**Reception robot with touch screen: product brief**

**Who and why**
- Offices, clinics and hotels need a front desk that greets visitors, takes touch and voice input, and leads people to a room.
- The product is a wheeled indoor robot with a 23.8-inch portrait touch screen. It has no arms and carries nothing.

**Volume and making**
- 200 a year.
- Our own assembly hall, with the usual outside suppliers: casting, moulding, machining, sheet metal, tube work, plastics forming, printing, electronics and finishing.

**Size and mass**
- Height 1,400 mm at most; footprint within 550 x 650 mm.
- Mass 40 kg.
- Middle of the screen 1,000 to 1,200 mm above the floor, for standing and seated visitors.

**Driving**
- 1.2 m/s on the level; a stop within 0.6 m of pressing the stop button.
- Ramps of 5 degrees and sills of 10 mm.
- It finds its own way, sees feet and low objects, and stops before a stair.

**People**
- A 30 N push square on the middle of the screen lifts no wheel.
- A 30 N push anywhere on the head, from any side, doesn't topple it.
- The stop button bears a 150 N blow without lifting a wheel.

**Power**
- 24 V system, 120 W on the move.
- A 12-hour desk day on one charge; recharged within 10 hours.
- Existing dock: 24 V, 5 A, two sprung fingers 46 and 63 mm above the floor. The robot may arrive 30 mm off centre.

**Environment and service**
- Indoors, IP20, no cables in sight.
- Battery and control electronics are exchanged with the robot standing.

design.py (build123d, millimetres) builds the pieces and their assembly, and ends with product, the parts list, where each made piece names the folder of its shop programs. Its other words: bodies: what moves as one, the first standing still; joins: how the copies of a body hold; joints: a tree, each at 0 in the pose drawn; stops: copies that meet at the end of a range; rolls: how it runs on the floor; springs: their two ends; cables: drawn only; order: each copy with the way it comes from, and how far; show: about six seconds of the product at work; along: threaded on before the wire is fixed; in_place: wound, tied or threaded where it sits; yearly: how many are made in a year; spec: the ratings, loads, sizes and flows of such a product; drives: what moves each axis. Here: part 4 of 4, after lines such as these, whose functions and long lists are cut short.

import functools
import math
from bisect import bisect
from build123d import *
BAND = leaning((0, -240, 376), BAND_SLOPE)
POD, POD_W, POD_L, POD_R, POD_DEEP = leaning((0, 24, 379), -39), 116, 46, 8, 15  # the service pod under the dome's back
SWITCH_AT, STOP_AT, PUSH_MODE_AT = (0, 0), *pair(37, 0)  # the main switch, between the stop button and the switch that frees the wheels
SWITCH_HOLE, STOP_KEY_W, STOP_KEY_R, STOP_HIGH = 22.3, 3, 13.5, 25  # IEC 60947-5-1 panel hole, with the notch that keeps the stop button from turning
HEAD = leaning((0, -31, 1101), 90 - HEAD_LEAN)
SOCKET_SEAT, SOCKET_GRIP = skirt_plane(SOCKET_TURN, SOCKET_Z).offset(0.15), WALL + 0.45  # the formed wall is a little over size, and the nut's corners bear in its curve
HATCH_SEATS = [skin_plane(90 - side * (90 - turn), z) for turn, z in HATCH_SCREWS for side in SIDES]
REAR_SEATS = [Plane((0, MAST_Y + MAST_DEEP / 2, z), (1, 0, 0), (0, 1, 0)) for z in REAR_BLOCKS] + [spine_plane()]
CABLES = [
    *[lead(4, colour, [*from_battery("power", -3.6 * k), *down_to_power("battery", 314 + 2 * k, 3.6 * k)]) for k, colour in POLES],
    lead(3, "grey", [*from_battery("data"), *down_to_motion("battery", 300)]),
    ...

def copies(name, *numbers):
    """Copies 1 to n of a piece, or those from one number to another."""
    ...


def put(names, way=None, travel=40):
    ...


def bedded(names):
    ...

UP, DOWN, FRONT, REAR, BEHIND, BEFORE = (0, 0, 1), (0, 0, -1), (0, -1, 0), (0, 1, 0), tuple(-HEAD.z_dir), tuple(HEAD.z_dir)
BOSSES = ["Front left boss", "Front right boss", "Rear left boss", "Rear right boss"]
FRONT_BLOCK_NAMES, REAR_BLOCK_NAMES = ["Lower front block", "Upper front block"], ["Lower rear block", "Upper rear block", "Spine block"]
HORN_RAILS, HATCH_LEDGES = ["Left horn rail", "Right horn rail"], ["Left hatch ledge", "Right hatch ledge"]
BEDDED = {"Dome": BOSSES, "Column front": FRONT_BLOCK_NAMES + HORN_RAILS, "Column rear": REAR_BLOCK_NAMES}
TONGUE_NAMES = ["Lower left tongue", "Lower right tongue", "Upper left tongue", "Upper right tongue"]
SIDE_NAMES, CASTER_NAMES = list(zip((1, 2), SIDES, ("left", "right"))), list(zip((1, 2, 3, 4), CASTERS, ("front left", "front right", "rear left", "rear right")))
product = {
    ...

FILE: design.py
    # Pack rail, 25.6 V, 30 A: battery > red and black 4 mm2 > power board's 30 A fuse > two red leads through the main switch > switched rail.
    # Charge rail, 29.2 V, 5 A: dock contacts or charge socket > 1.5 mm2 pair > that inlet's own blocking diodes > 7.5 A fuse > pack rail, so neither the pack nor the other inlet makes it live.
    # Drive rail, 25.6 V, 10 A rated and 30 A peak: main relay on the power board > 4 mm2 pair > servo driver > one black cable to each hub motor (phases, Hall sensors, encoder).
    # Stop button (yellow): one contact opens the driver's stop line, and the other the loop that feeds the relays' coils. A reset of the controller, the charger's cord or a blown fuse
    # drops that loop too, and with it the stop line. The driver then brakes at 1.5 m/s2, 0.5 m from full speed, and 1 to 2 s later the main relay cuts the drive rail, whatever the controller does.
    # If the controller resets or loses its supply, the relay drops at once, and the resistor alone stops the robot, in 0.66 m from full speed.
    # Brake without power: that relay's break contact > two orange leads through the push mode switch > 0.68 ohm across the dead drive rail, 9 A at most on contacts of 16 A and more. No phase is shorted.
    # It slows the robot but can't hold it, which creeps at 0.4 m/s on a 1:12 ramp, so it is parked on the level. With the push mode switch open the wheels are free, and about 10 N moves it.
    # Releasing the button starts nothing: the controller must see the rail collapse, which proves the brake, then arm the loop, wait for the precharge and close the relay.
    # 12 V rail, 6 A: 5 A fuse on the 25.6 V side > converter > black two-core cables to the head (3 A, up the mast), the navigation computer (1 A) and the motion board (0.6 A).
    # Motion board, with 5 V and 3.3 V regulators and the inertial sensor: grey cables to the driver and the battery's gauge (RS-485), the power board (arm, close, stop; volts at dock, cord and drive rail),
    # both sonars, the dock's receiver, the two rangers that see feet, and the navigation computer; black to the eight cliff sensors; white to the light strip.
    # The RS-485 pair has a TVS array at both sockets, a terminator and two bias resistors. Supply, sensors and link plug in with JST XH, RS-485 and light with PH, the navigation computer with ZH and the stop button with XA.
    # Drops: the floor ranger sees the floor up to 1.4 m ahead, and full speed is allowed only while it does. The cliff sensors ring the wheels and lead the casters by 65 at both ends:
    # they stop it in 13 from the 0.2 m/s that is allowed otherwise and in reverse, of the some 35 left until the casters trail.
    # Navigation computer: lidar and floor ranger by USB (5 V, 0.5 and 0.2 A); blue network cable up the mast.
    # Screen computer: LCD's signal and backlight, touch controller and its flat tail, amplifier and two speakers, camera, two microphone strips, two antennas.
    # The leads from below climb the four corner posts in tied looms, and no span between fixings is long enough to reach a tyre.
    "cables": CABLES,
    # Service, with the robot standing: four screws free the hatch, over the power board's fuses and plugs and the battery's socket. With those plugs pulled and two lock screws out,
    # the board tray draws back 130, which brings every plug and screw of both boards and the navigation computer under the opening; the other leads have the slack for it.
    # Two screws free the rear panel and two the battery's drawer; drawn out to its stop, it offers the straps' nuts and the battery from above.
    # For lidar and driver the head, column and mast come off in the workshop, and the dome lifts off its pegs after two screws that are reached through the hatch.
    # The leads of the dome's switches, sonar and light and those from the mast are plugged last, with the tray drawn out.
    "order": [
        put("Chassis plate-1"), put(copies("Deck post", 6), UP), put(copies("Post screw", 6), DOWN),
        *[put([f"Caster {part}-{k}" for part in ("plate", "fork", "wheel")], DOWN) for k, _, _ in CASTER_NAMES], put(copies("Caster screw", 16), DOWN, 12),
        put(copies("Guide dowel", 4), UP), put(copies("Droop stop", 2), UP), put(copies("Chassis grommet", 2), UP, 15),
        *[step for k, side, name in SIDE_NAMES for step in (
            {"group": f"{name} guide bracket", "steps": [put(f"Guide bracket-{k}"), put(f"Bump stop-{k}", DOWN, 15), put(f"Bump stop nut-{k}", UP)]},
            {"group": f"{name} drive unit", "steps": [
                put(f"Axle block-{k}"), put([f"Guide rail-{k}", f"Guide carriage-{k}"], FRONT), put(copies("Carriage screw", 4 * k - 3, 4 * k), REAR, 80),
                put(f"Spring seat-{k}", UP), put(f"Seat screw-{k}", UP), put(f"Wheel spring-{k}", UP), put(f"@{name} guide bracket", UP, 130), put(copies("Guide rail screw", 2 * k - 1, 2 * k), FRONT, 15)]},
            put(f"@{name} drive unit", UP, 260), put(copies("Guide bracket screw", 4 * k - 3, 4 * k), UP))],
        # With the chassis on its back, the motors lie in their seats. The right rail's screws are tightened last, as the beam is run through its travel, which sets the two rails parallel
        *[put([f"{part}-{k}" for part in ("Motor stator", "Motor winding", "Motor rotor", "Tyre")], (side, 0, 0), 60) for k, side, _ in SIDE_NAMES],
        put(copies("Axle cap", 2), DOWN), put("Axle beam-1", DOWN), put(copies("Clamp screw", 8), DOWN),
        put(copies("Clip spacer", 2), DOWN), put(copies("Motor lead clip", 2), DOWN), put(copies("Clip screw", 2), DOWN),
        put(copies("Cliff sensor", 8), UP), put(copies("Sensor nut", 8), UP), put(copies("Sensor nut", 9, 16), DOWN),
        put(copies("Dome bracket", 4), UP), put(copies("Dome bracket screw", 8) + copies("Dome peg", 2), UP),
        *[{"group": f"strip {k}", "steps": [put(f"Dock contact-{k}"), put(copies("Contact screw", 2 * k - 1, 2 * k), REAR), put(copies("Contact nut", 2 * k + 3, 2 * k + 4), FRONT)]} for k in (1, 2)],
        {"group": "dock contacts", "steps": [put("Contact block-1"), put("@strip 1", REAR), put("@strip 2", REAR), put(copies("Contact nut", 4), FRONT),
                                             put(copies("Ring lug", 2), FRONT), put(copies("Lug nut", 2), FRONT)]},
        put("@dock contacts", DOWN), put(copies("Contact block screw", 2), DOWN), put("Servo driver-1", UP), put(copies("Driver screw", 4), UP),
        {"group": "drawer", "steps": [put("Battery tray-1"), put(copies("Strap stud", 4), DOWN), put(copies("Battery pad", 4), UP)]},
        put("@drawer", UP, 180), put(copies("Drawer screw", 3) + copies("Lock screw", 2), UP), put("Battery-1", UP, 170),
        *[step for k in (1, 2) for step in ({"group": f"strap {k}", "steps": [put(f"Battery strap-{k}"), put([f"Battery pad-{k + 4}", f"Battery pad-{k + 6}"], DOWN, 160)]}, put(f"@strap {k}", UP, 170))],
        put(copies("Strap nut", 4), UP), {"put": copies("Loom tie", 8), "in_place": "tied"},
        {"group": "deck", "steps": [put("Deck-1"), put(copies("Clinch nut", 4), DOWN)]}, put("@deck", UP), put(copies("Post screw", 7, 12), UP),
        {"group": "board tray", "steps": [put("Board tray-1"), put(copies("Board spacer", 13), DOWN)]}, put("@board tray", UP), put(copies("Drawer screw", 4, 7) + copies("Lock screw", 3, 4), UP),
        put(["Power board-1", "Motion board-1", "Navigation computer-1", "Converter-1", *copies("Loom clip", 2)], UP), put(copies("Board screw", 13) + copies("Converter screw", 2) + copies("Clip screw", 3, 4), UP),
        {"group": "lidar", "steps": [put("Lidar bracket-1"), put(["Lidar base-1", "Lidar head-1"], UP), put(copies("Lidar screw", 4), DOWN)]}, put("@lidar", UP), put(copies("Lidar bracket screw", 4), UP),
        {"group": "skirt", "steps": [put("Skirt-1"), put(copies("Ranger", 2), REAR, 15)]}, put(copies("Skirt spacer", 6), DOWN), put("@skirt", DOWN, 170), put(copies("Skirt screw", 6), DOWN),
        {"group": "sonar mount", "steps": [put("Sonar mount-1"), put(copies("Sonar insert", 2), REAR)]},
        *[{"group": ledge, "steps": [put(f"{ledge}-1"), *[put(f"Hatch insert-{j + 1}", tuple(HATCH_SEATS[j].z_dir), 10) for j in (k, k + 2)]]} for k, ledge in enumerate(HATCH_LEDGES)],
        {"group": "band", "steps": [put("Trim band-1"), put("Light strip-1", tuple(BAND.y_dir), 80), put("Light diffuser-1", tuple(BAND.y_dir), 140)]},
        {"group": "dome", "steps": [put("Dome-1"), put("Slot liner-1", FRONT, 150), put("@sonar mount", REAR), put("Sonar-1", REAR), put(copies("Sonar screw", 2), REAR), put([f"@{ledge}" for ledge in HATCH_LEDGES], DOWN),
                                    bedded(BOSSES), put([f"{boss}-1" for boss in BOSSES], DOWN), put("Service pod-1", tuple(-POD.z_dir)),
                                    put(["Stop button-1", "Main switch-1", "Push mode switch-1"], tuple(POD.z_dir), 50), put(copies("Switch nut", 3), tuple(-POD.z_dir)), put("@band", tuple(BAND.z_dir))]},
        put("@dome", UP, 200), put(copies("Wide washer", 2), UP, 20), put(copies("Dome screw", 2), UP, 20),
        {"group": "mast", "steps": [put("Mast foot-1"), put("Mast tube-1", UP), put("Neck tube-1", UP), put("Head plate-1", BEFORE),
                                    put(copies("Rivet nut", 2), REAR, 15), put("Rivet nut-3", BEHIND, 15), put("Grommet-1", (1, 0, 0), 10), put("Grommet-2", (-1, 0, 0), 10)]},
        {"put": ["@mast"], "path": [[0, 0, 75], [0, -20, 0], [0, 0, 150]]}, put(copies("Mast bolt", 4), UP),
        *[{"group": name, "steps": [put(f"{name}-1"), put(copies("Block insert", 2 * k + 1, 2 * k + 2), REAR)]} for k, name in enumerate(FRONT_BLOCK_NAMES)],
        {"group": "column front", "steps": [put("Column front-1"), bedded(BEDDED["Column front"]), put([f"@{name}" for name in FRONT_BLOCK_NAMES], REAR, 80), put([f"{name}-1" for name in HORN_RAILS], BEHIND, 80)]},
        put("@column front", FRONT, 280), put(copies("Wide washer", 3, 6), REAR, 50), put(copies("Front shell screw", 4), REAR, 50),
        {"group": "head frame", "steps": [put("Head frame-1"), put(copies("Mount standoff", 4) + copies("Back standoff", 4) + copies("Board standoff", 8), BEFORE), put(copies("Panel pad", 2), BEFORE),
                                          put(["Screen computer-1", "Touch controller-1", "Amplifier-1"], BEHIND), put(copies("Head board screw", 8), BEHIND)]},
        {"group": "head back", "steps": [put("Head back-1"), put(copies("Speaker", 2) + copies("Antenna", 2), BEFORE, 50), put(copies("Speaker screw", 4), BEHIND),
                                         put("Floor ranger-1", tuple(HEAD.y_dir), 15)]},
        {"group": "head", "steps": [put("Bezel-1"), put(copies("Frame insert", 4) + copies("Corner insert", 4), BEHIND), put("Glass tape-1", BEFORE), put("Touch glass-1", BEFORE),
                                    put(["LCD panel-1", "Camera-1", *copies("Microphone strip", 2)], BEHIND),
                                    put(copies("Sensor screw", 6) + copies("Corner spacer", 4) + copies("Frame spacer", 4), BEHIND), put("@head frame", BEHIND), put(copies("Frame screw", 4), BEHIND),
                                    put("@head back", BEHIND, 60), put(copies("Back screw", 4), BEHIND)]},
        put("@head", BEFORE), put(copies("Head bolt", 4), BEHIND), {"put": ["Head lead tie-1"], "in_place": "tied"},
        put(copies("Horn rail washer", 4), BEHIND), put(copies("Horn rail screw", 4), BEHIND),

        {"group": "column rear", "steps": [put("Column rear-1"), put([f"{name}-1" for name in TONGUE_NAMES], FRONT), bedded(REAR_BLOCK_NAMES), put([f"{name}-1" for name in REAR_BLOCK_NAMES], FRONT, 80)]},
        put("@column rear", tuple(BAND.y_dir), 280), *[put(part, tuple(seat.z_dir), 70) for k, seat in enumerate(REAR_SEATS, 1) for part in (f"Wide washer-{k + 6}", f"Rear shell screw-{k}")],
        {"group": "rear panel", "steps": [put("Panel block-1"), put(copies("Panel insert", 4), FRONT, 10), put("Rear panel-1", REAR), put(["Sonar-2", "Dock eye-1"], FRONT), put(copies("Rear sensor screw", 4), FRONT),
                                          put("Charge socket-1", tuple(SOCKET_SEAT.z_dir)), put("Socket nut-1", tuple(-SOCKET_SEAT.z_dir), 20)]},
        put("@rear panel", REAR, 60), put(copies("Panel screw", 2), UP), put("Service hatch-1", UP, 100), *[put(f"Hatch screw-{k}", tuple(seat.z_dir), 15) for k, seat in enumerate(HATCH_SEATS, 1)],
    ],
    "show": [
        {"move": {"lidar scan": 720}, "seconds": 0.6, "steady": True},
        {"move": {"roll": 600, "lidar scan": 2880}, "seconds": 2},
        {"light": True, "seconds": 0.8},
        {"move": {"roll": 560, "lidar scan": 3600, **{f"{name} swivel": 180 for _, _, name in CASTER_NAMES}}, "seconds": 0.7},
        {"move": {"roll": 0, "lidar scan": 5760}, "seconds": 2},
    ],
    "spec": {"size": [None, None, 1400], "grams": 40000, "volts": 24, "watts": 120, "run_hours": 12, "ip": 20,
             "loads": [{"on": "Touch glass-1", "newtons": 30, "way": [round(v, 3) for v in BEHIND], "at": [round(v) for v in HEAD.origin]},
                       {"on": "Stop button-1", "newtons": 150, "way": [round(v, 3) for v in -POD.z_dir], "at": [round(v) for v in POD.from_local_coords((*STOP_AT, STOP_HIGH))]}]},
}
